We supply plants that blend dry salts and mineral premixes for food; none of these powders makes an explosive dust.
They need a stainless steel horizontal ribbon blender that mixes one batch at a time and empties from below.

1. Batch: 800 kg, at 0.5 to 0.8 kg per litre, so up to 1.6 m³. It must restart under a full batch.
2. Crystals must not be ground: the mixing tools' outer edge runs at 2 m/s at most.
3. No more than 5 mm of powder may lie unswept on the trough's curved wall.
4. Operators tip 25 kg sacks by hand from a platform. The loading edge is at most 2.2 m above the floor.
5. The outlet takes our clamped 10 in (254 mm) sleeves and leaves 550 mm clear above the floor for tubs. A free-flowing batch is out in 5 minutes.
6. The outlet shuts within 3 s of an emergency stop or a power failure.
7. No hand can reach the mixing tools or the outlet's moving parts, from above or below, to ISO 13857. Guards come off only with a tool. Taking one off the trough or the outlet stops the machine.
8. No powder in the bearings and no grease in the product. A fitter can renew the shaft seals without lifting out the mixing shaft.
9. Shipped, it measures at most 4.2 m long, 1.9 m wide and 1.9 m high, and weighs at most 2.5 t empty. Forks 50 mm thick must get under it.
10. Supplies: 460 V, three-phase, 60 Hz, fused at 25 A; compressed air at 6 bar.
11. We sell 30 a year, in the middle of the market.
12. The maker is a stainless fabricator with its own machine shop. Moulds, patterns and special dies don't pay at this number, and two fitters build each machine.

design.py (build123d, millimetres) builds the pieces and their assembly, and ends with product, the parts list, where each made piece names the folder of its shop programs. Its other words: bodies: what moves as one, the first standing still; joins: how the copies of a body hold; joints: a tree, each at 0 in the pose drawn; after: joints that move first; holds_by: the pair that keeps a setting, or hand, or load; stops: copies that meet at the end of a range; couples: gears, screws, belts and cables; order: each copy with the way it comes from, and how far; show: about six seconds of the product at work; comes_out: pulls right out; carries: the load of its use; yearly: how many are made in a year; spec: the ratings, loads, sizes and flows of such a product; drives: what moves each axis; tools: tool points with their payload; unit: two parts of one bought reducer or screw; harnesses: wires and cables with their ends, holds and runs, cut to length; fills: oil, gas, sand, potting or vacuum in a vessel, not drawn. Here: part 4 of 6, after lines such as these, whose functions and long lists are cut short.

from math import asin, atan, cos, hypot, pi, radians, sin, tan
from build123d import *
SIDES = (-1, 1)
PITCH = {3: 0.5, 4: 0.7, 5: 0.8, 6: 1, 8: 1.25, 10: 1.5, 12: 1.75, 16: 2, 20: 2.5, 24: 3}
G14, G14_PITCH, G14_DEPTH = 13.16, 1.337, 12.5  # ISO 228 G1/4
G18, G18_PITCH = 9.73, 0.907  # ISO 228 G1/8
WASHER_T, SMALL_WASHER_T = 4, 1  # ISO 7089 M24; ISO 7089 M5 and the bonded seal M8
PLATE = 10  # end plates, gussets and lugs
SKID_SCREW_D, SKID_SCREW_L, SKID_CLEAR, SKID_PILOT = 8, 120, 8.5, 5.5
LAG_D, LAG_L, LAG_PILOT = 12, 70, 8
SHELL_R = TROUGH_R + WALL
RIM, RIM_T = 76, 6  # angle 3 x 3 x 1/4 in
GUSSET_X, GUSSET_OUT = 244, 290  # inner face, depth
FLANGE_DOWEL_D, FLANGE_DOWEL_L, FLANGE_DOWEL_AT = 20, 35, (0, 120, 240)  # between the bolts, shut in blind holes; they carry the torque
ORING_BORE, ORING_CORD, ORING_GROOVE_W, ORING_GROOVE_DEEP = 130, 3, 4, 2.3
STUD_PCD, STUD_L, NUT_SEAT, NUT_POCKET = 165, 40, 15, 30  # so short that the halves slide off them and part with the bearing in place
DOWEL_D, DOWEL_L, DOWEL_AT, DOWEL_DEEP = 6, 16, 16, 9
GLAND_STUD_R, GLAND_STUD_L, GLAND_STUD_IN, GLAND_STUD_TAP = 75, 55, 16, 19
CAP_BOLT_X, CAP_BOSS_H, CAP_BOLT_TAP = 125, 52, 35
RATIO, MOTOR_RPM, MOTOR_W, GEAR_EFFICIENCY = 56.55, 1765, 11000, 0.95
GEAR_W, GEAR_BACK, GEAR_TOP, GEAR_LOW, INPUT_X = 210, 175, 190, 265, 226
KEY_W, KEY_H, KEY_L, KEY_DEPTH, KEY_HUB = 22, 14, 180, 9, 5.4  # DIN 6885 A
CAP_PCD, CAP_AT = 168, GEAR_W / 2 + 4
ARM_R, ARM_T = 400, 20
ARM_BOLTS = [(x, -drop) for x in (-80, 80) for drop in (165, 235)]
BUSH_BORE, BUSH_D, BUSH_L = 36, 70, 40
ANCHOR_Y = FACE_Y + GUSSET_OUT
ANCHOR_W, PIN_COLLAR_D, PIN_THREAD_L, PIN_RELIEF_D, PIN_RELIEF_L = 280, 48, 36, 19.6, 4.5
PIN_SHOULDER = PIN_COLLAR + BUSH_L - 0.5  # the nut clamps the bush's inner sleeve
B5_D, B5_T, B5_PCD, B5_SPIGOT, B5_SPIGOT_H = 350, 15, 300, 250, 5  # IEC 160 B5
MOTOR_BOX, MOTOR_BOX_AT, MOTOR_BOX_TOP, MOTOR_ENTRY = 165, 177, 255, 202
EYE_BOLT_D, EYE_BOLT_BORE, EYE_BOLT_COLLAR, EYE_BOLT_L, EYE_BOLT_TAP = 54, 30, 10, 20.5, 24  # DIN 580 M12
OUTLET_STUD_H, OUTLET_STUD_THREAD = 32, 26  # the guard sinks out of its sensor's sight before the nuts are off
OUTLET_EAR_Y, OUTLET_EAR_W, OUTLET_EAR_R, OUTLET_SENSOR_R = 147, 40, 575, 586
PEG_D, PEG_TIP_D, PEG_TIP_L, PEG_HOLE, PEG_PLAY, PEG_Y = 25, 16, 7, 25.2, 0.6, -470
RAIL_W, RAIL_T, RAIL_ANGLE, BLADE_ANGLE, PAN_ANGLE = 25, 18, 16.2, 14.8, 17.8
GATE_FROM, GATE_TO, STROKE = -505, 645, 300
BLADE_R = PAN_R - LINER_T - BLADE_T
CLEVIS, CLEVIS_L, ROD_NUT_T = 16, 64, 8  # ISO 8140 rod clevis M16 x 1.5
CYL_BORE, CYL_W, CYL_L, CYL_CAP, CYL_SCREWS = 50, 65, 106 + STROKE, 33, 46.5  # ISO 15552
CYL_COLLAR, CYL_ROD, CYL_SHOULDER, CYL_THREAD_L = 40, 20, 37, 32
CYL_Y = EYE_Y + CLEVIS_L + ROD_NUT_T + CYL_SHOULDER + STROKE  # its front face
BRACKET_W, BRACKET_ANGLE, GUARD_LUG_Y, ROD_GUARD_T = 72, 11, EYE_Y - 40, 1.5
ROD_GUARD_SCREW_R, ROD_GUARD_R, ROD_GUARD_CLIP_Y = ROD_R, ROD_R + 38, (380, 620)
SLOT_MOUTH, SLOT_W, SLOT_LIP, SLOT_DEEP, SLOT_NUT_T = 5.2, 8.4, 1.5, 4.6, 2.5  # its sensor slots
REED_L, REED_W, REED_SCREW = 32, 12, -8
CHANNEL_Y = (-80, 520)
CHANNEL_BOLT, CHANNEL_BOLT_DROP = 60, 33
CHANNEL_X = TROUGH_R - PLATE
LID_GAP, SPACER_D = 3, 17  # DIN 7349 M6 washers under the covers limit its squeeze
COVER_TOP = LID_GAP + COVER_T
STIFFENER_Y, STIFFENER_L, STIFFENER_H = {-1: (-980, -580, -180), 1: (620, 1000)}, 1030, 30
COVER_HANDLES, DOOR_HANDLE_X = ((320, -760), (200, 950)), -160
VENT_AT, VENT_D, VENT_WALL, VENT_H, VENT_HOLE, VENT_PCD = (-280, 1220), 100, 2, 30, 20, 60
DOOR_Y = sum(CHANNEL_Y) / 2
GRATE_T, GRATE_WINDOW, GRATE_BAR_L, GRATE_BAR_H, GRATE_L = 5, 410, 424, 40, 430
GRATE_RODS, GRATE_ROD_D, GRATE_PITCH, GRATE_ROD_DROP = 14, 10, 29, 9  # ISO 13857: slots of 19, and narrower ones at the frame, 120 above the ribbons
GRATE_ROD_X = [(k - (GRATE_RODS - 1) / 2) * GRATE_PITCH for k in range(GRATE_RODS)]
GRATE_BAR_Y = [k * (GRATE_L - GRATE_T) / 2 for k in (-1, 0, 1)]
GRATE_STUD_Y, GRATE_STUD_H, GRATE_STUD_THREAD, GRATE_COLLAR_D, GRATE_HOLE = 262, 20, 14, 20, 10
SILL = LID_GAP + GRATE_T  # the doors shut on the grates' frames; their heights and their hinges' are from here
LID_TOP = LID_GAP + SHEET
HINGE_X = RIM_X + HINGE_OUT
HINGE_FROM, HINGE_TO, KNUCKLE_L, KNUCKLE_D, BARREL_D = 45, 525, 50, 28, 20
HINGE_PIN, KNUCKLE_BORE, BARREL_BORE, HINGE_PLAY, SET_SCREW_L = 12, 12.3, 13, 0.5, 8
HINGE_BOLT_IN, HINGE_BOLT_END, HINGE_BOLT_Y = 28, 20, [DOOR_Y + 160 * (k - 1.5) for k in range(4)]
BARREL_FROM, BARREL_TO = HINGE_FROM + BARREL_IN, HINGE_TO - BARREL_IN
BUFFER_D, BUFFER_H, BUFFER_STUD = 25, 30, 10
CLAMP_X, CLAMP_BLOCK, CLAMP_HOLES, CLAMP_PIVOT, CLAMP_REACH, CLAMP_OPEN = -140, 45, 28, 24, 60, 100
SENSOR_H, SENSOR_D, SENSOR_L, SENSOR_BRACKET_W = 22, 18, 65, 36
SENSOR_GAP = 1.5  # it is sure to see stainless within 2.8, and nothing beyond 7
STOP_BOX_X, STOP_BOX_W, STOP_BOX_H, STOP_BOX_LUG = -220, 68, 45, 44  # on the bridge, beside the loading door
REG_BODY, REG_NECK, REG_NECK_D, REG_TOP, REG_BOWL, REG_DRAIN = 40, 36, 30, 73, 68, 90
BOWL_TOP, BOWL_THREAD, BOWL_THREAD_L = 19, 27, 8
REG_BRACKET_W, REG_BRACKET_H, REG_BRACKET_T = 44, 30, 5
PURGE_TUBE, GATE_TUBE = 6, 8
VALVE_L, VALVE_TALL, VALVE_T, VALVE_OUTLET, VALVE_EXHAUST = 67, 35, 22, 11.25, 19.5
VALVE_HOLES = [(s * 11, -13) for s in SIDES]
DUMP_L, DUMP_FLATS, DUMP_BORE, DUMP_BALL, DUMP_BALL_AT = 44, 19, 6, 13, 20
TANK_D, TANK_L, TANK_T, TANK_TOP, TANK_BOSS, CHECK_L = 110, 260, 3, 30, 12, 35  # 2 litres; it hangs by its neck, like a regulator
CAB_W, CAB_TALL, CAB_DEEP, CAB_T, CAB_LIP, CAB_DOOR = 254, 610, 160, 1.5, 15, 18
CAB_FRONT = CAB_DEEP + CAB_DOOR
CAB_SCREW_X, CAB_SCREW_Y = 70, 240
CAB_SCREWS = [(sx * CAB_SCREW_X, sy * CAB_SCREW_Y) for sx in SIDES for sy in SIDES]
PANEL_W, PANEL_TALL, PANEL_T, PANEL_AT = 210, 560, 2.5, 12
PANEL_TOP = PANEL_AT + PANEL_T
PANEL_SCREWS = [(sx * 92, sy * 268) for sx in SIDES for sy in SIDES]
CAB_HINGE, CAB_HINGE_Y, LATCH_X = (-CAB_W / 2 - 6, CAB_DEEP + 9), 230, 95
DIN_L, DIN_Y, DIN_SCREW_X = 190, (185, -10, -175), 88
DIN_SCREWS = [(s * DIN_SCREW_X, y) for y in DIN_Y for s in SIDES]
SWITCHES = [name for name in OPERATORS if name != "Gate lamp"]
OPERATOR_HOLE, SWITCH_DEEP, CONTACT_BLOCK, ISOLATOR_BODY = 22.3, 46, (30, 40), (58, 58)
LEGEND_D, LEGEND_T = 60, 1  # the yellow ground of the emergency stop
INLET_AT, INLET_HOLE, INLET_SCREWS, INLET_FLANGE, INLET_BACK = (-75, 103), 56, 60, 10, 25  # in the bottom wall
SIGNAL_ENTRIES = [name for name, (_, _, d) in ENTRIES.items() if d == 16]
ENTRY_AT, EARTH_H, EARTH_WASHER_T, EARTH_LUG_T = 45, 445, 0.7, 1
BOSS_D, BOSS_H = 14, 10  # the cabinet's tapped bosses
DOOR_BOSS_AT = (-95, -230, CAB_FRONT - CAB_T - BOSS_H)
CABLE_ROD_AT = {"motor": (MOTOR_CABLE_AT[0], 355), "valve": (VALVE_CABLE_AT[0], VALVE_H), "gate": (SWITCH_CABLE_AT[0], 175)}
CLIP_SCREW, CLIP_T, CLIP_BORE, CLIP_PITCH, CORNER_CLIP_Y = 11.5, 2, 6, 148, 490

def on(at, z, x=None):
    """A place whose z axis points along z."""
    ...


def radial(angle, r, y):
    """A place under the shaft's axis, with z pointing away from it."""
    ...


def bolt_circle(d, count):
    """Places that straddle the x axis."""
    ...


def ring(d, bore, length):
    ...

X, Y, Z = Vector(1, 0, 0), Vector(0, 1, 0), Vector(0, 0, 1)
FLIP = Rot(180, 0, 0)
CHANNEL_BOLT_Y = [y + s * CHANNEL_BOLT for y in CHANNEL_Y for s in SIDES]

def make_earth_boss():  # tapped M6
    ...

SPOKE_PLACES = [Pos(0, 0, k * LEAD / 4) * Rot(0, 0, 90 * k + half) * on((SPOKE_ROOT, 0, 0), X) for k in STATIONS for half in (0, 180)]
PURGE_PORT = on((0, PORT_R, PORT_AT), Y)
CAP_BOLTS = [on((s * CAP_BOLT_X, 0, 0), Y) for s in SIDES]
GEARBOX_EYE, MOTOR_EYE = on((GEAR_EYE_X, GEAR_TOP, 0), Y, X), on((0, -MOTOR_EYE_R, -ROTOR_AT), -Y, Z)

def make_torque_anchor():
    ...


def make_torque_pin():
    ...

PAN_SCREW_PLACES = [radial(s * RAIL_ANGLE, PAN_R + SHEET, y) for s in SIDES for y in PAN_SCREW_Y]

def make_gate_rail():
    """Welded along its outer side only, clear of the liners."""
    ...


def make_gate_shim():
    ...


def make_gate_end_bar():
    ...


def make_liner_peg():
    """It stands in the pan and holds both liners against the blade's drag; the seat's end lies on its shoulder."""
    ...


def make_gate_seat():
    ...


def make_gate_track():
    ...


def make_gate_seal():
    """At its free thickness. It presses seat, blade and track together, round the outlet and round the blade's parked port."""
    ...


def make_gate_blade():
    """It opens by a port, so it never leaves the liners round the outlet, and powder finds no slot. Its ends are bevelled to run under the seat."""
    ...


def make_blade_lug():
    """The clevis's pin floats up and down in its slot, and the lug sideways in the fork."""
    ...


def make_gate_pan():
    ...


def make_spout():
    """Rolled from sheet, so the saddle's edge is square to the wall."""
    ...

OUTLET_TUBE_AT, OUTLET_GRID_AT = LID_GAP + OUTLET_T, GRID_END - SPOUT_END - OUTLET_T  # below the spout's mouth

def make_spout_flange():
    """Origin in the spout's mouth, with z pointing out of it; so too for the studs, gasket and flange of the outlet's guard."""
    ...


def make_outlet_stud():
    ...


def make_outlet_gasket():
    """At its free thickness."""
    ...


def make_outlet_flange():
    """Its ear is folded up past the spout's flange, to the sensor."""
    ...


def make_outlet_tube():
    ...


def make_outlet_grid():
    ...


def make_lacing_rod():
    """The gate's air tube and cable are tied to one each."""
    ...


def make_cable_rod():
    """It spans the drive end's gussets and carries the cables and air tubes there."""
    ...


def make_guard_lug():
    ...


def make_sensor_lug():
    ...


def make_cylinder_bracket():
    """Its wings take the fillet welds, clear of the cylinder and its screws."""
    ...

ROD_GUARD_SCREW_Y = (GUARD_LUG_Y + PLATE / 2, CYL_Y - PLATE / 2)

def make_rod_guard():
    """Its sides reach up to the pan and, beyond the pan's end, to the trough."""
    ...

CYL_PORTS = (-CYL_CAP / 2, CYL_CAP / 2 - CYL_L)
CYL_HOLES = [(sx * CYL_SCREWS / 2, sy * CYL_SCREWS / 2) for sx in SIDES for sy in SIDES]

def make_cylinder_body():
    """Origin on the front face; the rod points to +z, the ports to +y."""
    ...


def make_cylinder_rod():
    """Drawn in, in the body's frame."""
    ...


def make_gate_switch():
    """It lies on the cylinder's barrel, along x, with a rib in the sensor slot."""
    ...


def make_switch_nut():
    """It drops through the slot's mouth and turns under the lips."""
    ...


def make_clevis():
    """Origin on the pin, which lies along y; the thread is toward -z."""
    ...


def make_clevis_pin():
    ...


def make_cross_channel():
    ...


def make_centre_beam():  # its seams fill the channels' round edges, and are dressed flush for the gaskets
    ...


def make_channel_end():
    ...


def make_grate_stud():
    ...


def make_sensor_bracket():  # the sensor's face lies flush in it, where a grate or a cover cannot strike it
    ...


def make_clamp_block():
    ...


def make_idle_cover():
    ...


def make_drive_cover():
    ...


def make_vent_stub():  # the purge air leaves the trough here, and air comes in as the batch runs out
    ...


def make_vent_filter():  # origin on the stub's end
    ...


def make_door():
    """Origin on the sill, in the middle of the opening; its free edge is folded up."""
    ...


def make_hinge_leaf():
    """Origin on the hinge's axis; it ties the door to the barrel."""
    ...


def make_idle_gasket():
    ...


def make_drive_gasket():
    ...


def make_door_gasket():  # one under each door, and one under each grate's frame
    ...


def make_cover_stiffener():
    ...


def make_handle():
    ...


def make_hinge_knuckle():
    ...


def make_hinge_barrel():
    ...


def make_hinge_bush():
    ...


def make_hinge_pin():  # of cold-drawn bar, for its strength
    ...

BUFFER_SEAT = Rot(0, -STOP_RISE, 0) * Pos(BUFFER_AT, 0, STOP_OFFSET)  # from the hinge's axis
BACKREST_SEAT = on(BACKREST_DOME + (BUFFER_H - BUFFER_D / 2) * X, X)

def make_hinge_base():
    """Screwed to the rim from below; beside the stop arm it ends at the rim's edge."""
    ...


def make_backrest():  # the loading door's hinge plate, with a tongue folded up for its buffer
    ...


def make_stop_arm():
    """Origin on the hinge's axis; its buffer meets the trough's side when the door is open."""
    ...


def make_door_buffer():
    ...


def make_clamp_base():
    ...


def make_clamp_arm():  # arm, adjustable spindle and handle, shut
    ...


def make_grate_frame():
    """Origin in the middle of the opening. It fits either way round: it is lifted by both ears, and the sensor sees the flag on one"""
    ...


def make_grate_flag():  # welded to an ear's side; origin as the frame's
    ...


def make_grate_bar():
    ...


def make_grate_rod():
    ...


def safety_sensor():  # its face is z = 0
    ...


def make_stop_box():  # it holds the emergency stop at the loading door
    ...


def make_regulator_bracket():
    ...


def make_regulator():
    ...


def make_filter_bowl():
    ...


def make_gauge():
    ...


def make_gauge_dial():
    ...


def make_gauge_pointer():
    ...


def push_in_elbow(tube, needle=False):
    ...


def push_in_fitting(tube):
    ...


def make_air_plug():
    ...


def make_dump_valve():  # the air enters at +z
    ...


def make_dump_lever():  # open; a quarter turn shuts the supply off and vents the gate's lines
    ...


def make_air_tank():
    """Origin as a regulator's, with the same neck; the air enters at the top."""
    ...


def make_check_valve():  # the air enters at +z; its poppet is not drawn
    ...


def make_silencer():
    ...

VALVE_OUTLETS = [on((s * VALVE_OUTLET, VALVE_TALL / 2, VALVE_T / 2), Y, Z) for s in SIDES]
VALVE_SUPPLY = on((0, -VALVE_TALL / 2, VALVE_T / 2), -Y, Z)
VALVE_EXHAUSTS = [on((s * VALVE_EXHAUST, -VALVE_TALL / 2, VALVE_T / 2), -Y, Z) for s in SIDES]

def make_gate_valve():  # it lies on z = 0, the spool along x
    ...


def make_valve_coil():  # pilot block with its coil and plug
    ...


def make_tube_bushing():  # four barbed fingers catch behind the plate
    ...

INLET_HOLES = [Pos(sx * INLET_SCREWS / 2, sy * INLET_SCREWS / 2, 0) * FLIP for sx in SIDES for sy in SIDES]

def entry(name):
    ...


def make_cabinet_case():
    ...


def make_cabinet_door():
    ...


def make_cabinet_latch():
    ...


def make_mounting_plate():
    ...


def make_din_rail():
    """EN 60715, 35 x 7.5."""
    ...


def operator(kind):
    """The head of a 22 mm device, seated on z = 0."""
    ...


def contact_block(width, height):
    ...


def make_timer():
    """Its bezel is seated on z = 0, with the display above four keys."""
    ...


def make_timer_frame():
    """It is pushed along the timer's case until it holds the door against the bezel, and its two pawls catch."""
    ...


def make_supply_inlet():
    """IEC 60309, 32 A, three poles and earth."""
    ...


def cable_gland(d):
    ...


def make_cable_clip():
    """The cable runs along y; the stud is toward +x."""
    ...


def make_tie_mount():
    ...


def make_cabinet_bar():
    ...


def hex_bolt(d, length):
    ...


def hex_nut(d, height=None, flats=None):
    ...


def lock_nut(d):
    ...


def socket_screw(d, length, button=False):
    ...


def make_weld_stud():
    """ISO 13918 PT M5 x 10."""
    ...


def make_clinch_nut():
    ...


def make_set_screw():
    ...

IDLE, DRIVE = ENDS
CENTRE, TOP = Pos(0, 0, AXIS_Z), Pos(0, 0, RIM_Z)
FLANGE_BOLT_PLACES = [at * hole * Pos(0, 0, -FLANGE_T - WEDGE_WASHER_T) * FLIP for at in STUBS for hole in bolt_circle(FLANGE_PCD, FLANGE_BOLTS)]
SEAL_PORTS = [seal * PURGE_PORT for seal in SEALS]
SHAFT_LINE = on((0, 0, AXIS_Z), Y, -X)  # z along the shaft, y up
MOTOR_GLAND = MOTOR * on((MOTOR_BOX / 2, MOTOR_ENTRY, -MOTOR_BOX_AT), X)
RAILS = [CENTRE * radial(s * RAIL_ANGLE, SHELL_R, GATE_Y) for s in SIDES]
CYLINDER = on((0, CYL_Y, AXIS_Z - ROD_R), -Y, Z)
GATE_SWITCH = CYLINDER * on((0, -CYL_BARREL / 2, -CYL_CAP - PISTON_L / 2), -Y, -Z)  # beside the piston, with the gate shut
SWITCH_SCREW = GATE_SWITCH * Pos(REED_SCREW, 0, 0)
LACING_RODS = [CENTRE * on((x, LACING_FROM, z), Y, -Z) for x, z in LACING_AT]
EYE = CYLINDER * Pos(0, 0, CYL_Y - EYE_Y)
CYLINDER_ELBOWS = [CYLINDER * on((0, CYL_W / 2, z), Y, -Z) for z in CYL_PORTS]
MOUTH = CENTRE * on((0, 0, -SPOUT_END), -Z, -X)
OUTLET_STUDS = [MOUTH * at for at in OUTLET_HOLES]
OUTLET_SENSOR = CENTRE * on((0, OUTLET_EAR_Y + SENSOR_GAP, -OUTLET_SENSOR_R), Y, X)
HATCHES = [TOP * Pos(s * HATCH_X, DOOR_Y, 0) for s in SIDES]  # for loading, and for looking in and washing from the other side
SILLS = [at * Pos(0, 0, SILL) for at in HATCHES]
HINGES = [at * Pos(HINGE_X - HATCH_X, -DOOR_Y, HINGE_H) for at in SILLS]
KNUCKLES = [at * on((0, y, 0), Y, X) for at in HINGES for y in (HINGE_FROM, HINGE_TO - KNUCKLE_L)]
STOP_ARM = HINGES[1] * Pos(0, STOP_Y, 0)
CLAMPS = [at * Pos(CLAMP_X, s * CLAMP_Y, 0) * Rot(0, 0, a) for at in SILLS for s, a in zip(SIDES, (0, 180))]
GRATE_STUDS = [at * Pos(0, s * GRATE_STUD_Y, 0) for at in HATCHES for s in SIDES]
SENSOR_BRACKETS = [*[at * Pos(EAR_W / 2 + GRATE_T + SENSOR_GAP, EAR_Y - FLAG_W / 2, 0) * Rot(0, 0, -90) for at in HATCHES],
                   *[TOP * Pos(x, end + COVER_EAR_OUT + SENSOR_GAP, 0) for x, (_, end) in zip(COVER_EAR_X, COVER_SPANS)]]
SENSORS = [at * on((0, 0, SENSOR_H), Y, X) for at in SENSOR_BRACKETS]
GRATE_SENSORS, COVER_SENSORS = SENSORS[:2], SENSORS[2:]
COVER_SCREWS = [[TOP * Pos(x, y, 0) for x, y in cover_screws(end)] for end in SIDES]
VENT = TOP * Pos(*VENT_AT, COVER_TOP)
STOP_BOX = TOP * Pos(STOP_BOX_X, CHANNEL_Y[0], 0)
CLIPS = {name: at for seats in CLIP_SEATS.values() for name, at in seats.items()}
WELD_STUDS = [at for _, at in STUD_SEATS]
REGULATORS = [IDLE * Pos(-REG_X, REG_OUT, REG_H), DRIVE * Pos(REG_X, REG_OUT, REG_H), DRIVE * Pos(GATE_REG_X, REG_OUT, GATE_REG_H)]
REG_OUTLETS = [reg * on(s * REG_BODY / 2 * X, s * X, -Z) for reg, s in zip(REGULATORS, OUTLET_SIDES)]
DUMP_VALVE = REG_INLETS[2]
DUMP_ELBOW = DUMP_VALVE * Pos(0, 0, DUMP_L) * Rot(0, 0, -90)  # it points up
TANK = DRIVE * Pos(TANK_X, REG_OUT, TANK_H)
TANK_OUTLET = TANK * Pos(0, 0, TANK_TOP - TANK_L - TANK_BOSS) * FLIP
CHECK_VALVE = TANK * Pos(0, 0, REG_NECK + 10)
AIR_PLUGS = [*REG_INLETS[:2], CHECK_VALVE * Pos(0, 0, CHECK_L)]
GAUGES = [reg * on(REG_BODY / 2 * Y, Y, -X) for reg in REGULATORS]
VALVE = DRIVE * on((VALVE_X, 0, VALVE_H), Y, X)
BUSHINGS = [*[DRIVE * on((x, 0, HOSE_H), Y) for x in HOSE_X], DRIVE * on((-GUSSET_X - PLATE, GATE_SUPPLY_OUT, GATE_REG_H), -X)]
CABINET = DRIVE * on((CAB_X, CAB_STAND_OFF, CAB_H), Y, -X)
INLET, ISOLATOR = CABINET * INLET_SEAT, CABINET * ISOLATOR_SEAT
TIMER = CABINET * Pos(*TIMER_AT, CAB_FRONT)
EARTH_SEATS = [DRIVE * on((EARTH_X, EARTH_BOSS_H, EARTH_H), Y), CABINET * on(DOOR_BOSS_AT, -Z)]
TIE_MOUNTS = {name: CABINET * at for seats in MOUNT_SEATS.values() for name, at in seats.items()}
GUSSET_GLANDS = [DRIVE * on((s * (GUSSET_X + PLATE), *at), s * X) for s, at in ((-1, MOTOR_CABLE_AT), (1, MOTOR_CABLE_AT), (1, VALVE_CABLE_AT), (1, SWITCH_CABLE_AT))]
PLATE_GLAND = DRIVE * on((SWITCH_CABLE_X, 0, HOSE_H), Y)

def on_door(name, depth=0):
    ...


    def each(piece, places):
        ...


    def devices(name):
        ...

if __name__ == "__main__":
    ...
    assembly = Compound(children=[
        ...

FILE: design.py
        SHAFT_LINE * Pos(0, 0, ANCHOR_Y) * make_torque_anchor(),  # Torque anchor-1
        SHAFT_LINE * Pos(0, -ARM_R, ANCHOR_Y) * make_torque_pin(),  # Torque pin-1

        *each(make_gate_rail(), RAILS),  # Gate rail
        *each(make_gate_shim(), [at * Pos(0, 0, RAIL_T) for at in RAILS]),  # Gate shim
        *each(make_gate_end_bar(), [CENTRE * Pos(0, y, 0) for y in (GATE_FROM - PLATE, GATE_TO)]),  # Gate end bar
        CENTRE * radial(0, BLADE_R, PEG_Y) * make_liner_peg(),  # Liner peg-1
        CENTRE * Pos(0, CYL_Y - PLATE, 0) * make_cylinder_bracket(),  # Cylinder bracket-1
        CENTRE * make_gate_seal(),  # Gate seal-1
        CENTRE * make_gate_seat(),  # Gate seat-1
        CENTRE * make_gate_blade(),  # Gate blade-1
        CENTRE * make_blade_lug(),  # Blade lug-1
        CENTRE * make_gate_track(),  # Gate track-1
        CENTRE * make_gate_pan(),  # Gate pan-1
        CENTRE * make_spout(),  # Spout-1
        MOUTH * make_spout_flange(),  # Spout flange-1
        *each(make_outlet_stud(), OUTLET_STUDS),  # Outlet stud
        MOUTH * make_outlet_gasket(),  # Outlet gasket-1
        MOUTH * make_outlet_flange(),  # Outlet flange-1
        MOUTH * Pos(0, 0, OUTLET_TUBE_AT) * make_outlet_tube(),  # Outlet tube-1
        MOUTH * Pos(0, 0, OUTLET_GRID_AT) * make_outlet_grid(),  # Outlet grid-1
        *each(lock_nut(8), [at * Pos(0, 0, OUTLET_TUBE_AT) for at in OUTLET_STUDS]),  # Outlet nut
        CENTRE * Pos(0, OUTLET_EAR_Y + SENSOR_GAP, 0) * make_sensor_lug(),  # Sensor lug-1
        OUTLET_SENSOR * safety_sensor(),  # Outlet sensor-1
        CENTRE * Pos(0, GUARD_LUG_Y, 0) * make_guard_lug(),  # Guard lug-1
        *each(hex_bolt(8, 16), [CENTRE * at for at in PAN_SCREW_PLACES]),  # Pan screw
        CENTRE * make_rod_guard(),  # Rod guard-1
        *each(socket_screw(5, 10, True), [CENTRE * on((s * (BRACKET_W / 2 + ROD_GUARD_T), y, -ROD_GUARD_SCREW_R), s * X) for s in SIDES for y in ROD_GUARD_SCREW_Y]),  # Rod guard screw
        CYLINDER * make_cylinder_body(),  # Cylinder body-1
        CYLINDER * Pos(0, 0, STROKE) * make_cylinder_rod(),  # Cylinder rod-1
        *each(hex_bolt(8, 25), [CYLINDER * Pos(x, y, PLATE) for x, y in CYL_HOLES]),  # Cylinder screw
        EYE * Pos(0, 0, -CLEVIS_L - ROD_NUT_T) * hex_nut(16, ROD_NUT_T),  # Rod nut-1
        EYE * make_clevis(),  # Clevis-1
        EYE * on(CLEVIS * Y, Y) * make_clevis_pin(),  # Clevis pin-1
        GATE_SWITCH * make_gate_switch(),  # Gate switch-1
        SWITCH_SCREW * Pos(0, 0, -SLOT_LIP) * make_switch_nut(),  # Switch nut-1
        SWITCH_SCREW * Pos(0, 0, REED_W) * socket_screw(3, 16),  # Switch screw-1
        *each(make_lacing_rod(), LACING_RODS),  # Lacing rod
        *each(make_cable_rod(), [DRIVE * on((-GUSSET_X - PLATE, *at), X) for at in CABLE_ROD_AT.values()]),  # Cable rod

        *each(make_cross_channel(), [TOP * Pos(0, y, 0) for y in CHANNEL_Y]),  # Cross channel
        TOP * Pos(0, DOOR_Y, 0) * Rot(0, 0, 90) * make_centre_beam(),  # Centre beam-1
        *each(make_channel_end(), [TOP * Pos(s * (CHANNEL_X + PLATE / 2), y, 0) for y in CHANNEL_Y for s in SIDES]),  # Channel end
        *each(make_clamp_block(), CLAMPS),  # Clamp block
        *each(make_grate_stud(), GRATE_STUDS),  # Grate stud
        *each(make_sensor_bracket(), SENSOR_BRACKETS),  # Sensor bracket
        HINGES[0] * make_backrest(),  # Backrest-1
        *each(hex_bolt(8, 20), [TOP * on((s * (SHELL_R + RIM_T), y, -CHANNEL_BOLT_DROP), s * X) for s in SIDES for y in CHANNEL_BOLT_Y]),  # Channel bolt
        *each(make_grate_frame(), HATCHES),  # Grate frame
        *each(make_grate_flag(), [at * Rot(0, 0, half) for at in HATCHES for half in (0, 180)]),  # Grate flag
        *each(make_grate_bar(), [at * Pos(0, y, 0) for at in HATCHES for y in GRATE_BAR_Y]),  # Grate bar
        *each(make_grate_rod(), [at * on((x, -GRATE_L / 2, -GRATE_ROD_DROP), Y) for at in HATCHES for x in GRATE_ROD_X]),  # Grate rod
        *each(lock_nut(8), [at * Pos(0, 0, SILL) for at in GRATE_STUDS]),  # Grate nut
        TOP * make_idle_cover(),  # Idle cover-1
        TOP * make_drive_cover(),  # Drive cover-1
        TOP * make_idle_gasket(),  # Idle gasket-1
        TOP * make_drive_gasket(),  # Drive gasket-1
        *each(make_cover_stiffener(), [TOP * Pos(0, y, LID_GAP) for end in SIDES for y in STIFFENER_Y[end]]),  # Cover stiffener

        *each(make_handle(), [TOP * Pos(s * x, y, COVER_TOP) for x, y in COVER_HANDLES for s in SIDES] + [at * Pos(DOOR_HANDLE_X, 0, LID_TOP) for at in SILLS]),  # Handle
        *each(ring(SPACER_D, 6.4, LID_GAP), [at for places in COVER_SCREWS for at in places]),  # Cover spacer
        *each(socket_screw(6, 12, True), [at * Pos(0, 0, COVER_TOP) for places in COVER_SCREWS for at in places]),  # Cover screw
        VENT * make_vent_stub(),  # Vent stub-1
        VENT * Pos(0, 0, VENT_H) * make_vent_filter(),  # Vent filter-1
        *each(make_door(), SILLS),  # Door
        *each(make_door_gasket(), SILLS + HATCHES),  # Door gasket
        *each(make_hinge_leaf(), HINGES),  # Hinge leaf
        *each(make_hinge_barrel(), [at * on((0, BARREL_FROM, 0), Y) for at in HINGES]),  # Hinge barrel
        *each(make_hinge_bush(), [at * on((0, y, 0), s * Y) for at in HINGES for y, s in zip((BARREL_FROM, BARREL_TO), SIDES)]),  # Hinge bush
        *each(make_hinge_knuckle(), KNUCKLES),  # Hinge knuckle
        *each(make_hinge_pin(), KNUCKLES[::2]),  # Hinge pin
        *each(make_set_screw(), [at * on((HINGE_PIN / 2 + SET_SCREW_L, 0, KNUCKLE_L / 2), X) for at in KNUCKLES]),  # Set screw
        HINGES[1] * make_hinge_base(),  # Hinge base-1
        *each(hex_bolt(8, 16), [TOP * Pos(HINGE_X - HINGE_BOLT_IN, y, -RIM_T) * FLIP for y in HINGE_BOLT_Y]),  # Hinge bolt
        STOP_ARM * make_stop_arm(),  # Stop arm-1
        *each(make_door_buffer(), [HINGES[0] * BACKREST_SEAT, STOP_ARM * BUFFER_SEAT]),  # Door buffer
        *each(make_clamp_base(), CLAMPS),  # Clamp base
        *each(make_clamp_arm(), CLAMPS),  # Clamp arm
        *each(socket_screw(5, 8, True), [at * Pos(sx * CLAMP_HOLES / 2, sy * CLAMP_HOLES / 2, 2) for at in CLAMPS for sx in SIDES for sy in SIDES]),  # Clamp screw
        *each(safety_sensor(), GRATE_SENSORS),  # Grate sensor
        *each(safety_sensor(), COVER_SENSORS),  # Cover sensor
        *each(hex_nut(SENSOR_D, 4, 24), [at * Pos(0, 0, PLATE) for at in (*SENSORS, OUTLET_SENSOR)]),  # Sensor nut
        STOP_BOX * make_stop_box(),  # Stop box-1
        *each(make_cable_clip(), CLIPS.values()),  # Cable clip
        *each(make_weld_stud(), WELD_STUDS),  # Clip stud
        *each(ring(10, 5.3, SMALL_WASHER_T), [at * Pos(0, 0, CLIP_T) for at in WELD_STUDS]),  # Clip washer
        *each(lock_nut(5), [at * Pos(0, 0, CLIP_T + SMALL_WASHER_T) for at in WELD_STUDS]),  # Clip nut

        *each(make_regulator_bracket(), [*REGULATORS, TANK]),  # Regulator bracket
        *each(make_regulator(), REGULATORS),  # Regulator
        *each(make_filter_bowl(), REGULATORS),  # Filter bowl
        *each(ring(36, REG_NECK_D, 5), [at * Pos(0, 0, REG_NECK + REG_BRACKET_T) for at in (*REGULATORS, TANK)]),  # Regulator nut
        *each(make_gauge(), GAUGES),  # Gauge
        *each(make_gauge_dial(), GAUGES),  # Gauge dial
        *each(make_gauge_pointer(), GAUGES),  # Gauge pointer
        DUMP_VALVE * make_dump_valve(),  # Dump valve-1
        DUMP_VALVE * make_dump_lever(),  # Dump lever-1
        TANK * make_air_tank(),  # Air tank-1
        CHECK_VALVE * make_check_valve(),  # Check valve-1
        *each(make_air_plug(), AIR_PLUGS),  # Air plug
        *each(push_in_elbow(PURGE_TUBE), REG_OUTLETS[:2]),  # Purge elbow
        *each(push_in_fitting(PURGE_TUBE), SEAL_PORTS),  # Purge fitting
        *each(push_in_elbow(GATE_TUBE), [*[VALVE * at for at in VALVE_OUTLETS], DUMP_ELBOW]),  # Air elbow
        *each(push_in_fitting(GATE_TUBE), [REG_OUTLETS[2], VALVE * VALVE_SUPPLY, TANK_OUTLET]),  # Supply fitting
        *each(push_in_elbow(GATE_TUBE, needle=True), CYLINDER_ELBOWS),  # Speed control
        VALVE * make_gate_valve(),  # Solenoid valve-1
        VALVE * make_valve_coil(),  # Valve coil-1
        *each(make_silencer(), [VALVE * at for at in VALVE_EXHAUSTS]),  # Silencer
        *each(socket_screw(4, 30), [VALVE * Pos(x, y, VALVE_T) for x, y in VALVE_HOLES]),  # Valve screw
        *each(make_tube_bushing(), BUSHINGS),  # Tube bushing

        *each(make_cabinet_bar(), [CABINET * Pos(0, s * CAB_SCREW_Y, 0) for s in SIDES]),  # Cabinet bar
        CABINET * make_cabinet_case(),  # Cabinet case-1
        CABINET * make_cabinet_door(),  # Cabinet door-1
        CABINET * Pos(LATCH_X, 0, CAB_FRONT) * make_cabinet_latch(),  # Cabinet latch-1
        *each(ring(14, 8.7, SMALL_WASHER_T), [CABINET * Pos(x, y, CAB_T) for x, y in CAB_SCREWS]),  # Cabinet washer
        *each(hex_bolt(8, 16), [CABINET * Pos(x, y, CAB_T + SMALL_WASHER_T) for x, y in CAB_SCREWS]),  # Cabinet screw
        CABINET * Pos(0, 0, PANEL_AT) * make_mounting_plate(),  # Mounting plate-1
        *each(socket_screw(6, 10, True), [CABINET * Pos(x, y, PANEL_TOP) for x, y in PANEL_SCREWS]),  # Plate screw
        *each(make_din_rail(), [CABINET * Pos(0, y, PANEL_TOP) for y in DIN_Y]),  # DIN rail
        *each(make_clinch_nut(), [CABINET * Pos(x, y, PANEL_AT) * FLIP for x, y in DIN_SCREWS]),  # Rail nut
        *each(socket_screw(5, 8, True), [CABINET * Pos(x, y, PANEL_TOP + 1) for x, y in DIN_SCREWS]),  # Rail screw
        *devices("Control breaker"),  # Control breaker
        *devices("Power supply"),  # Power supply
        *devices("Gate relay"),  # Gate relay
        *devices("Safety relay"),  # Safety relay
        *devices("Motor breaker"),  # Motor breaker
        *devices("Contactor"),  # Contactor
        *devices("Overload relay"),  # Overload relay
        *devices("Earth terminal"),  # Earth terminal
        *devices("Terminal"),  # Terminal
        *devices("End clip"),  # End clip
        on_door("Emergency stop") * ring(LEGEND_D, OPERATOR_HOLE, LEGEND_T),  # Legend plate-1
        on_door("Emergency stop", -LEGEND_T) * operator("mushroom"),  # Emergency stop-1
        STOP_BOX * Pos(0, 0, STOP_BOX_H) * operator("mushroom"),  # Emergency stop-2
        on_door("Gate lamp") * operator("lamp"),  # Gate lamp-1
        on_door("Start button") * operator("button"),  # Start button-1
        on_door("Stop button") * operator("button"),  # Stop button-1
        on_door("Reset button") * operator("button"),  # Reset button-1
        on_door("Gate selector") * operator("selector"),  # Gate selector-1
        *each(contact_block(*CONTACT_BLOCK), [on_door(name, CAB_T) for name in SWITCHES]),  # Contact block
        on_door("Gate lamp", CAB_T) * contact_block(*CONTACT_BLOCK),  # Lamp block-1
        TIMER * make_timer(),  # Timer-1
        TIMER * Pos(0, 0, -CAB_T) * make_timer_frame(),  # Timer frame-1
        ISOLATOR * operator("isolator"),  # Isolator-1
        ISOLATOR * Pos(0, 0, -CAB_T) * contact_block(*ISOLATOR_BODY),  # Isolator body-1
        *each(make_tie_mount(), TIE_MOUNTS.values()),  # Tie mount
        EARTH_SEATS[0] * FLIP * make_earth_boss(),  # Earth boss-1
        *each(ring(11, 6.4, EARTH_WASHER_T), EARTH_SEATS),  # Earth lock washer
        *each(socket_screw(6, 10, True), [at * Pos(0, 0, EARTH_WASHER_T + EARTH_LUG_T) for at in EARTH_SEATS]),  # Earth screw
        INLET * make_supply_inlet(),  # Supply inlet-1
        *each(socket_screw(5, 20, True), [INLET * at * Pos(0, 0, -INLET_FLANGE) * FLIP for at in INLET_HOLES]),  # Inlet screw
        *each(lock_nut(5), [INLET * at * Pos(0, 0, CAB_T) for at in INLET_HOLES]),  # Inlet nut
        *each(cable_gland(25), [CABINET * entry("motor"), *GUSSET_GLANDS[:2], MOTOR_GLAND]),  # Power gland
        CABINET * entry("motor") * Pos(0, 0, -CAB_T) * FLIP * hex_nut(25, 6, 32),  # Power gland nut-1
        *each(cable_gland(16), [*[CABINET * entry(name) for name in SIGNAL_ENTRIES], *GUSSET_GLANDS[2:], PLATE_GLAND]),  # Signal gland
        *each(hex_nut(16, 5, 22), [CABINET * entry(name) * Pos(0, 0, -CAB_T) * FLIP for name in SIGNAL_ENTRIES]),  # Signal gland nut
    ])


# ---- Product

STAINLESS, BRUSHED = "stainless steel 304", "brushed stainless steel"
ORIGIN = Pos(0, 0, 0)
END_NAMES = ("Idle", "Drive")
BATCH_KG = 907
SHAFT_RPM = MOTOR_RPM / RATIO
SHAFT_TORQUE = round(GEAR_EFFICIENCY * MOTOR_W / (SHAFT_RPM * pi / 30))
START_TORQUE = round(2.2 * SHAFT_TORQUE)
AIR_BAR, PURGE_BAR, GATE_SPEED = 6, 1, 150
GATE_PUSH = int(AIR_BAR / 10 * pi * CYL_BORE ** 2 / 4)
GATE_PULL = int(AIR_BAR / 10 * pi * (CYL_BORE ** 2 - CYL_ROD ** 2) / 4)


def copies(name, count, lot=0):
    """Names of count copies; lot 1 gives the next as many."""
    return [f"{name}-{lot * count + k + 1}" for k in range(count)]


def point(place, x=0, y=0, z=0):
    return [round(c, 3) for c in (place * Pos(x, y, z)).position]


def way(place, local=Z):
    return [round(c, 5) for c in (place * Pos(local)).position - place.position]


def tapped(d, depth, places=(ORIGIN,), pitch=None, male=False):
    """Threads that run down z from each place."""
    return [{"male": male, "d": d, "pitch": pitch or PITCH[d], "from": point(at), "to": point(at, z=-depth)} for at in places]


def threaded(d, length, pitch=None, z=0):
    return tapped(d, length, [Pos(0, 0, z)], pitch, male=True)


def nut_thread(d, height, pitch):
    return tapped(d, height, [FLIP], pitch)


def made(*names, material=STAINLESS, finish=BRUSHED, **more):
    return {name: {"folder": name.lower().replace(" ", "_"), "material": material, "finish": finish, **more} for name in names}


def bought(name, material, finish, grams, threads=()):
    return {"bought": name, "material": material, "finish": finish, "grams": grams, **({"threads": threads} if threads else {})}


def welds(pieces, *others):
    return [[piece, other, "weld"] for piece in pieces for other in others]


def put(names, direction=None, travel=0, **more):
    step = {"put": [names] if isinstance(names, str) else names, **more}
    return step if direction is None else {**step, "from": list(direction), "travel": travel}


def group(name, *steps):
    return {"group": name, "steps": list(steps)}


FASTENERS = {
    "Guard screw": "ISO4017 M8x20", "Tie bolt": "ISO4017 M12x35", "Flange bolt": "ISO4017 M20x55",
    "Flange dowel": f"ISO2338 {FLANGE_DOWEL_D}x{FLANGE_DOWEL_L}",
    "Seal stud": f"ROD M12x{STUD_L}", "Seal screw": "ISO4762 M10x50", "Seal dowel": f"ISO2338 {DOWEL_D}x{DOWEL_L}",
    "Housing nut": "ISO4032 M12", "Gland stud": f"ROD M10x{GLAND_STUD_L}", "Follower nut": "ISO7040 M10", "Follower screw": "ISO4762 M6x30",
    "Bearing cap bolt": "ISO4017 M20x80", "Washer": "ISO7089 M24", "Bearing bolt": "ISO4017 M24x110", "Lock nut": "ISO7040 M24",
    "Cap screw": "ISO7380 M6x12", "Motor bolt": "ISO4017 M16x35", "End bolt": "ISO4017 M20x55", "Arm bolt": "ISO4017 M16x50",
    "Pan screw": "ISO4017 M8x16", "Rod guard screw": "ISO7380 M5x10", "Cylinder screw": "ISO4017 M8x25", "Rod nut": "ISO4035 M16x1.5",
    "Channel bolt": "ISO4017 M8x20", "Cover screw": "ISO7380 M6x12", "Set screw": f"ISO4026 M6x{SET_SCREW_L}", "Hinge bolt": "ISO4017 M8x16", "Grate nut": "ISO7040 M8",
    "Clamp screw": "ISO7380 M5x8", "Clip washer": "ISO7089 M5", "Clip nut": "ISO7040 M5", "Valve screw": "ISO4762 M4x30",
    "Cabinet screw": "ISO4017 M8x16", "Plate screw": "ISO7380 M6x10", "Rail screw": "ISO7380 M5x8", "Earth screw": "ISO7380 M6x10",
    "Inlet screw": "ISO7380 M5x20", "Inlet nut": "ISO7040 M5", "Switch screw": "ISO4762 M3x16", "Outlet nut": "ISO7040 M8",
}
BLOCK_UNIT = "greased split bearing housing, size 522, with spherical roller bearing 22222 K on a 100 adapter sleeve"
GEAR_UNIT = f"helical-bevel gearbox {RATIO}:1, 4400 N m, hollow shaft 80, IEC 160 B5 input"
MOTOR_UNIT = "three-phase brake motor IEC 160M B5, 11 kW, 1765 rpm, 460 V 60 Hz, 19 A, IP55, spring-applied brake 60 N m, fast rectifier with current relay in the terminal box"
CYLINDER_UNIT = "ISO air cylinder 50 x 300, magnetic piston, 1178 N at 6 bar"
CLAMP_UNIT = "horizontal toggle clamp, over centre, 900 N, stainless"
REGULATOR_UNIT = "air filter-regulator G1/4, 0.5 to 8 bar, manual drain"
GAUGE_UNIT = "pressure gauge 40 mm, back entry G1/8"
DUMP_UNIT = "padlockable venting ball valve G1/4, male to female, 15 bar"
LAMP_UNIT = "signal lamp 22 mm, LED, 24 V DC 0.5 W, white, screw terminals"
VALVE_UNIT = "pneumatic solenoid valve 5/2, spring return, G1/4, coil 24 V DC 3 W"
SENSOR_UNIT = "fail-safe inductive sensor M18, flush, 5 mm, two outputs, 24 V, plug M12"
ENCLOSURE_UNIT = "wall enclosure 254 x 610 x 178, stainless, IP66, hinged door with quarter-turn latch"
G14_STUD = threaded(G14, 7, G14_PITCH)
OPERATOR_STUD, OPERATOR_NUT = threaded(22, 14, 1.5), tapped(22, 14, pitch=1.5)
SWITCHGEAR = ("PA6-GF30 V0", "light grey plastic")

PIECES = {
    **made("Trough", "Idle end plate", "Drive end plate", "Left rim", "Right rim", "End rim", "Idle gusset", "Motor gusset", "Cabinet gusset",
           "Shelf", "Bearing shim", "Idle guard", "Drive guard", "Tie bar", "Left leg", "Right leg", "Foot plate"),
    **made("Bearer", "Left runner", "Right runner", material="pine", finish="pine"),
    **made("Main shaft", "Shaft flange", "Spoke", "Right outer ribbon", "Left outer ribbon", "Right inner ribbon", "Left inner ribbon",
           "Stub flange", "Idle stub", "Seal base", "Gland follower", "End washer", "Torque arm", "Torque anchor"),
    **made("Drive stub", material="duplex stainless steel 1.4462"),
    **made("Torque pin", threads=threaded(24, PIN_THREAD_L - PIN_RELIEF_L, z=PIN_SHOULDER + PIN_THREAD_L)),
    **made("Seal cap", threads=tapped(G14, G14_DEPTH, [PURGE_PORT], G14_PITCH)),
    **made("Lantern ring", "Gland bush", material="PTFE", finish="white plastic"),
    **made("Gate rail", "Gate end bar", "Cylinder bracket", "Gate blade", "Blade lug", "Gate pan", "Spout", "Spout flange", "Guard lug", "Rod guard",
           "Sensor lug", "Gate shim", "Liner peg", "Lacing rod", "Cable rod", "Outlet flange", "Outlet tube", "Outlet grid"),
    **made("Outlet stud", threads=threaded(8, OUTLET_STUD_THREAD, z=OUTLET_STUD_H)),
    **made("Gate seat", "Gate track", material="UHMW-PE", finish="white plastic"),
    **made("Cross channel", "Centre beam", "Channel end", "Clamp block", "Sensor bracket", "Backrest", "Grate frame", "Grate flag", "Grate bar", "Grate rod",
           "Idle cover", "Drive cover", "Cover stiffener", "Handle", "Door", "Hinge leaf", "Hinge barrel", "Hinge knuckle", "Hinge pin", "Hinge base",
           "Stop arm", "Regulator bracket", "Cabinet bar", "Vent stub", "Earth boss"),
    **made("Grate stud", threads=threaded(8, GRATE_STUD_THREAD, z=GRATE_STUD_H)),
    **made("Idle gasket", "Drive gasket", "Door gasket", "Outlet gasket", "Gate seal", material="foam", finish="black rubber"),  # food-grade EPDM sponge
    **made("Mounting plate", material="galvanised steel DX51D", finish="zinc steel"),

    **{name: {"bought": size, "material": STAINLESS, "finish": "stainless steel"} for name, size in FASTENERS.items()},
    "Rail nut": {"bought": "CLINCH M5"},
    "Skid screw": {"bought": f"WOOD {SKID_SCREW_D}x{SKID_SCREW_L}"},
    "Lag screw": bought(f"hexagon washer-head lag screw {LAG_D} x {LAG_L}", "cold-heading steel C10C", "zinc steel", 70, threaded(LAG_D, LAG_L - PLATE, -5, -PLATE)),
    "Wedge washer": bought("wedge-locking washer pair M20, DIN 25201, 21.4 x 30.7 x 3", "stainless steel 316", "stainless steel", 8),
    "Drive lock washer": bought("wedge-locking washer pair M16, DIN 25201, 17 x 25.4 x 3", "stainless steel 316", "stainless steel", 6),
    "Seal O-ring": bought(f"O-ring {ORING_BORE} x {ORING_CORD}, spliced from food-grade cord", "rubber EPDM", "black rubber", 3.5),
    "Packing ring": bought("braided PTFE gland packing ring 100 x 120 x 10, food grade", "PTFE", "white plastic", 56),
    "Bearing base": bought(BLOCK_UNIT, "cast iron", "black paint", 13200, tapped(20, CAP_BOLT_TAP, CAP_BOLTS)),
    "Bearing cap": bought(BLOCK_UNIT, "cast iron", "black paint", 8800),
    "Floating bearing": bought(BLOCK_UNIT, "bearing steel 100Cr6", "bright steel", 11550),
    "Locating bearing": bought(BLOCK_UNIT, "bearing steel 100Cr6", "bright steel", 11550),
    "Gearbox housing": bought(GEAR_UNIT, "cast iron", "grey paint", 128000, [
        *tapped(16, 18, [on((INPUT_X, 0, 0), X, Y) * at for at in bolt_circle(B5_PCD, 4)]),
        *tapped(16, 32, [Pos(x, y, -GEAR_W / 2) * FLIP for x, y in ARM_BOLTS]),
        *tapped(12, EYE_BOLT_TAP, [GEARBOX_EYE]),
        *tapped(6, 12, [Pos(0, 0, CAP_AT) * at for at in bolt_circle(CAP_PCD, 4)])]),
    "Gearbox output": bought(GEAR_UNIT, "case-hardening steel 16MnCr5", "bright steel", 30000),
    "Gearbox input": bought(GEAR_UNIT, "case-hardening steel 16MnCr5", "bright steel", 2100),
    "Gearbox cap": bought("cover for a hollow shaft 80, four M6 on 168", "aluminium A356", "grey paint", 450),
    "Motor housing": bought(MOTOR_UNIT, "cast iron", "grey paint", 116800, [
        *tapped(25, 10, [on((MOTOR_BOX / 2, MOTOR_ENTRY, -MOTOR_BOX_AT), X)], 1.5),
        *tapped(12, EYE_BOLT_TAP, [MOTOR_EYE])]),
    "Motor shaft": bought(MOTOR_UNIT, "steel C45", "bright steel", 10200),
    "Eye bolt": bought("lifting eye bolt DIN 580 M12, 340 kg", STAINLESS, "stainless steel", 180, threaded(12, EYE_BOLT_L)),
    "Drive key": bought(f"parallel key DIN 6885 A {KEY_W} x {KEY_H} x {KEY_L}", "steel C45", "bright steel", 425),
    "Torque bush": bought(f"bonded rubber bush {BUSH_BORE} x {BUSH_D} x {BUSH_L}, steel sleeves", "rubber", "black rubber", 420),
    "Cylinder body": bought(CYLINDER_UNIT, "aluminium", "anodised aluminium", 1735, [
        *tapped(8, 16, [Pos(x, y, 0) for x, y in CYL_HOLES]),
        *tapped(G14, 10, [on((0, CYL_W / 2, z), Y) for z in CYL_PORTS], G14_PITCH)]),
    "Cylinder rod": bought(CYLINDER_UNIT, "chromed steel C45", "chrome", 1115, threaded(CLEVIS, CYL_THREAD_L, 1.5, CYL_SHOULDER + CYL_THREAD_L)),
    "Clevis": bought("rod clevis ISO 8140, M16 x 1.5", STAINLESS, "stainless steel", 270, tapped(CLEVIS, CLEVIS_L - 2 * CLEVIS, [Pos(0, 0, -2 * CLEVIS)], 1.5)),
    "Clevis pin": bought("snap-on clevis pin 16 x 32, with spring clip", STAINLESS, "stainless steel", 62),
    "Gate switch": bought("reed switch for a cylinder's sensor slot, 24 V DC 0.5 A, with lead", "PA6", "black plastic", 12),
    "Switch nut": bought("hammer nut M3 for a cylinder's slot", STAINLESS, "stainless steel", 0.6, tapped(3, SLOT_NUT_T)),
    "Hinge bush": bought("flanged plain bush 12 x 14 x 15, flange 20, plastic", "PA6", "dark grey plastic", 1.1),
    "Door buffer": bought(f"domed rubber buffer {BUFFER_D} x {BUFFER_H}, M8 stud", "rubber", "black rubber", 22, threaded(8, BUFFER_STUD, z=BUFFER_STUD)),
    "Clamp base": bought(CLAMP_UNIT, STAINLESS, "stainless steel", 55),
    "Clamp arm": bought(CLAMP_UNIT, STAINLESS, "stainless steel", 95),
    **dict.fromkeys(("Grate sensor", "Cover sensor", "Outlet sensor"), bought(SENSOR_UNIT, STAINLESS, "stainless steel", 55, threaded(SENSOR_D, SENSOR_L - 12, 1, SENSOR_L - 12))),
    "Stop box": bought("emergency stop box for a 22 mm head, two break contacts 24 V 3 A, M12 in and out, IP67", "PC", "yellow plastic", 140,
                       tapped(22, 16, [Pos(0, 0, STOP_BOX_H)], 1.5)),
    "Sensor nut": bought("sensor nut M18 x 1", STAINLESS, "stainless steel", 8, nut_thread(SENSOR_D, 4, 1)),
    "Cable clip": bought("cable clip for 5 to 6 mm, 7 mm hole", "PA6", "black plastic", 1),
    "Clip stud": bought("weld stud M5 x 10, ISO 13918 PT, A2", STAINLESS, "stainless steel", 1.4, threaded(5, 8, z=10)),
    "Cover spacer": bought("heavy washer DIN 7349, 6.4 x 17 x 3", STAINLESS, "stainless steel", 4.6),
    "Vent filter": bought("pleated breather filter 150 mm, 60 m3/h, with hose clip for a 100 mm stub", "PP", "white plastic", 180),

    "Regulator": bought(REGULATOR_UNIT, "zinc", "black paint", 190, [
        *tapped(G14, G14_DEPTH, [on(s * REG_BODY / 2 * X, s * X) for s in SIDES], G14_PITCH),
        *tapped(G18, 9, [on(REG_BODY / 2 * Y, Y)], G18_PITCH),
        *tapped(BOWL_THREAD, BOWL_THREAD_L + 1, [Pos(0, 0, -BOWL_TOP) * FLIP], 1.5),
        *threaded(REG_NECK_D, 10, 1.5, REG_NECK + 10)]),
    "Filter bowl": bought(REGULATOR_UNIT, "PC", "clear", 20, threaded(BOWL_THREAD, BOWL_THREAD_L, 1.5, BOWL_THREAD_L - BOWL_TOP)),
    "Regulator nut": bought("panel ring nut M30 x 1.5", "acetal (POM)", "black plastic", 2, nut_thread(REG_NECK_D, 5, 1.5)),
    "Gauge": bought(GAUGE_UNIT, "steel DC01", "black paint", 50, threaded(G18, 8, G18_PITCH)),
    "Gauge dial": bought(GAUGE_UNIT, "aluminium", "white paint", 1),
    "Gauge pointer": bought(GAUGE_UNIT, "aluminium", "black paint", 0.1),
    "Dump valve": bought(DUMP_UNIT, "brass CW617N", "nickel", 85, G14_STUD + tapped(G14, G14_DEPTH, [Pos(0, 0, DUMP_L)], G14_PITCH)),
    "Dump lever": bought(DUMP_UNIT, STAINLESS, "red paint", 25),
    "Air tank": bought("air tank 2 litres, 10 bar, stainless, neck M30 x 1.5 with ring nut, G1/4 at both ends", STAINLESS, "stainless steel", 2600, [
        *threaded(REG_NECK_D, 10, 1.5, REG_NECK + 10),
        *tapped(G14, G14_DEPTH, [Pos(0, 0, REG_NECK + 10), Pos(0, 0, TANK_TOP - TANK_L - TANK_BOSS) * FLIP], G14_PITCH)]),
    "Check valve": bought("non-return valve G1/4, male to female, 10 bar", "brass CW617N", "nickel", 60, G14_STUD + tapped(G14, G14_DEPTH, [Pos(0, 0, CHECK_L)], G14_PITCH)),
    "Air plug": bought("air coupling plug G1/4", "brass C360", "nickel", 20, G14_STUD),
    "Purge elbow": bought("push-in elbow G1/4 for 6 mm tube, metal", "brass C360", "nickel", 25, G14_STUD),
    "Purge fitting": bought("push-in straight fitting G1/4 for 6 mm tube, metal", "brass C360", "nickel", 17, G14_STUD),
    "Air elbow": bought("push-in elbow G1/4 for 8 mm tube, metal", "brass C360", "nickel", 28, G14_STUD),
    "Supply fitting": bought("push-in straight fitting G1/4 for 8 mm tube, metal", "brass C360", "nickel", 18, G14_STUD),
    "Speed control": bought("one-way flow control elbow G1/4 for 8 mm tube, throttling the supply", "brass C360", "nickel", 38, G14_STUD),
    "Solenoid valve": bought(VALVE_UNIT, "aluminium", "aluminium", 103, tapped(G14, 10, [VALVE_SUPPLY, *VALVE_OUTLETS], G14_PITCH) + tapped(G18, 10, VALVE_EXHAUSTS, G18_PITCH)),
    "Valve coil": bought(VALVE_UNIT, "PA6", "black plastic", 98),
    "Silencer": bought("sintered exhaust silencer G1/8", "sintered bronze", "brass", 8, threaded(G18, 7, G18_PITCH)),
    "Tube bushing": bought("nylon snap bushing, 8 bore, for a 14 hole in 10 plate", "PA6", "black plastic", 1),

    "Cabinet case": bought(ENCLOSURE_UNIT, STAINLESS, BRUSHED, 4700, tapped(6, BOSS_H, [Pos(x, y, PANEL_AT) for x, y in PANEL_SCREWS])),
    "Cabinet door": bought(ENCLOSURE_UNIT, STAINLESS, BRUSHED, 1850, tapped(6, BOSS_H, [on(DOOR_BOSS_AT, -Z)])),
    "Cabinet latch": bought(ENCLOSURE_UNIT, STAINLESS, "stainless steel", 50),
    "Cabinet washer": bought("bonded sealing washer M8, 8.7 x 14 x 1, nitrile lip", STAINLESS, "stainless steel", 0.6),
    "DIN rail": bought(f"top-hat rail EN 60715, 35 x 7.5 x {DIN_L}", "galvanised steel DX51D", "zinc steel", 65),
    "Control breaker": bought("circuit breaker 2-pole C2, 480 V", *SWITCHGEAR, 137),
    "Power supply": bought("rail power supply 400 to 500 V AC in, 24 V DC 60 W", "aluminium", "aluminium", 432),
    "Safety relay": bought("safety relay 24 V DC, six pairs of inputs, two safety contacts, monitored reset", SWITCHGEAR[0], "yellow plastic", 300),
    "Timer": bought("digital panel timer relay 48 x 48, on-delay, 24 V DC, 1 s to 99 min, start and enable inputs, IP66 front", "PC", "black plastic", 105),
    "Timer frame": bought("flush mounting adapter for a 48 x 48 panel instrument", "PA6", "black plastic", 8),
    "Gate relay": bought("rail relay, coil 24 V DC, one change-over contact 6 A", *SWITCHGEAR, 70),
    "Motor breaker": bought("circuit breaker 3-pole D25, 480 V", *SWITCHGEAR, 204),
    "Contactor": bought("contactor 3-pole 25 A, coil 24 V DC, auxiliary contacts 1 NO + 1 NC mirror", *SWITCHGEAR, 254),
    "Overload relay": bought("thermal overload relay 16 to 24 A, on rail adapter", *SWITCHGEAR, 220),
    "Terminal": bought("rail terminal 4 mm2, 32 A, 800 V", *SWITCHGEAR, 8.7),
    "Earth terminal": bought("protective earth rail terminal 10 mm2", SWITCHGEAR[0], "green plastic", 24),
    "Earth lock washer": bought("serrated lock washer DIN 6798 A, for M6", STAINLESS, "stainless steel", 0.4),
    "Tie mount": bought("self-adhesive cable tie mount 19 x 19", "PA6", "white plastic", 1),
    "End clip": bought("spring end clip for a 35 mm rail", *SWITCHGEAR, 7),
    "Emergency stop": bought("emergency stop head 22 mm, 40 mm mushroom, twist release", "PA6", "red plastic", 28, OPERATOR_STUD),
    "Legend plate": bought("yellow backing disc 60 mm for a 22 mm head", "PC", "yellow plastic", 3),
    "Gate lamp": bought(LAMP_UNIT, "PC", "white plastic", 12, OPERATOR_STUD),
    "Lamp block": bought(LAMP_UNIT, *SWITCHGEAR, 20, OPERATOR_NUT),
    "Start button": bought("push button head 22 mm, green", "PA6", "green plastic", 15, OPERATOR_STUD),
    "Stop button": bought("push button head 22 mm, black", "PA6", "black plastic", 15, OPERATOR_STUD),
    "Reset button": bought("push button head 22 mm, blue", "PA6", "blue plastic", 15, OPERATOR_STUD),
    "Gate selector": bought("selector head 22 mm, three positions, spring return to the middle", "PA6", "black plastic", 20, OPERATOR_STUD),
    "Isolator": bought("padlockable isolator handle, 22 mm fixing", "PA6", "red plastic", 55, OPERATOR_STUD),
    "Contact block": bought("holder with two contact blocks for a 22 mm head, 24 V 3 A", *SWITCHGEAR, 32, OPERATOR_NUT),
    "Isolator body": bought("main switch 3-pole 40 A, 600 V, panel mounted", *SWITCHGEAR, 150, OPERATOR_NUT),
    "Supply inlet": bought("mains inlet socket IEC 60309, 32 A 3P+E 480 V, flanged", "PA6", "red plastic", 190),
    "Power gland": bought("cable gland M25 x 1.5, for 9 to 17 mm", "PA6", "black plastic", 18, threaded(25, 9, 1.5)),
    "Power gland nut": bought("gland lock nut M25 x 1.5", "PA6", "black plastic", 3, nut_thread(25, 6, 1.5)),
    "Signal gland": bought("cable gland M16 x 1.5, for 4 to 8 mm", "PA6", "black plastic", 6, threaded(16, 9, 1.5)),
    "Signal gland nut": bought("gland lock nut M16 x 1.5", "PA6", "black plastic", 1.5, nut_thread(16, 5, 1.5)),
}

# Each ribbon's hand, and the half of the shaft that it is on
RIBBONS = {"Right inner ribbon": (1, -1), "Left inner ribbon": (-1, 1), "Right outer ribbon": (1, 1), "Left outer ribbon": (-1, -1)}
SPOKES = copies("Spoke", len(SPOKE_PLACES))
END_PLATES = [f"{name} end plate-1" for name in END_NAMES]
GUSSETS = [copies("Idle gusset", 2), ["Motor gusset-1", "Cabinet gusset-1"]]
INSERTS = ["Floating bearing-1", "Locating bearing-1"]
WEDGE_WASHERS = copies("Wedge washer", len(FLANGE_BOLT_PLACES) + 1)
LEGS = copies("Left leg", 2) + copies("Right leg", 2)
MOUNTS = dict(zip(TIE_MOUNTS, copies("Tie mount", len(TIE_MOUNTS))))
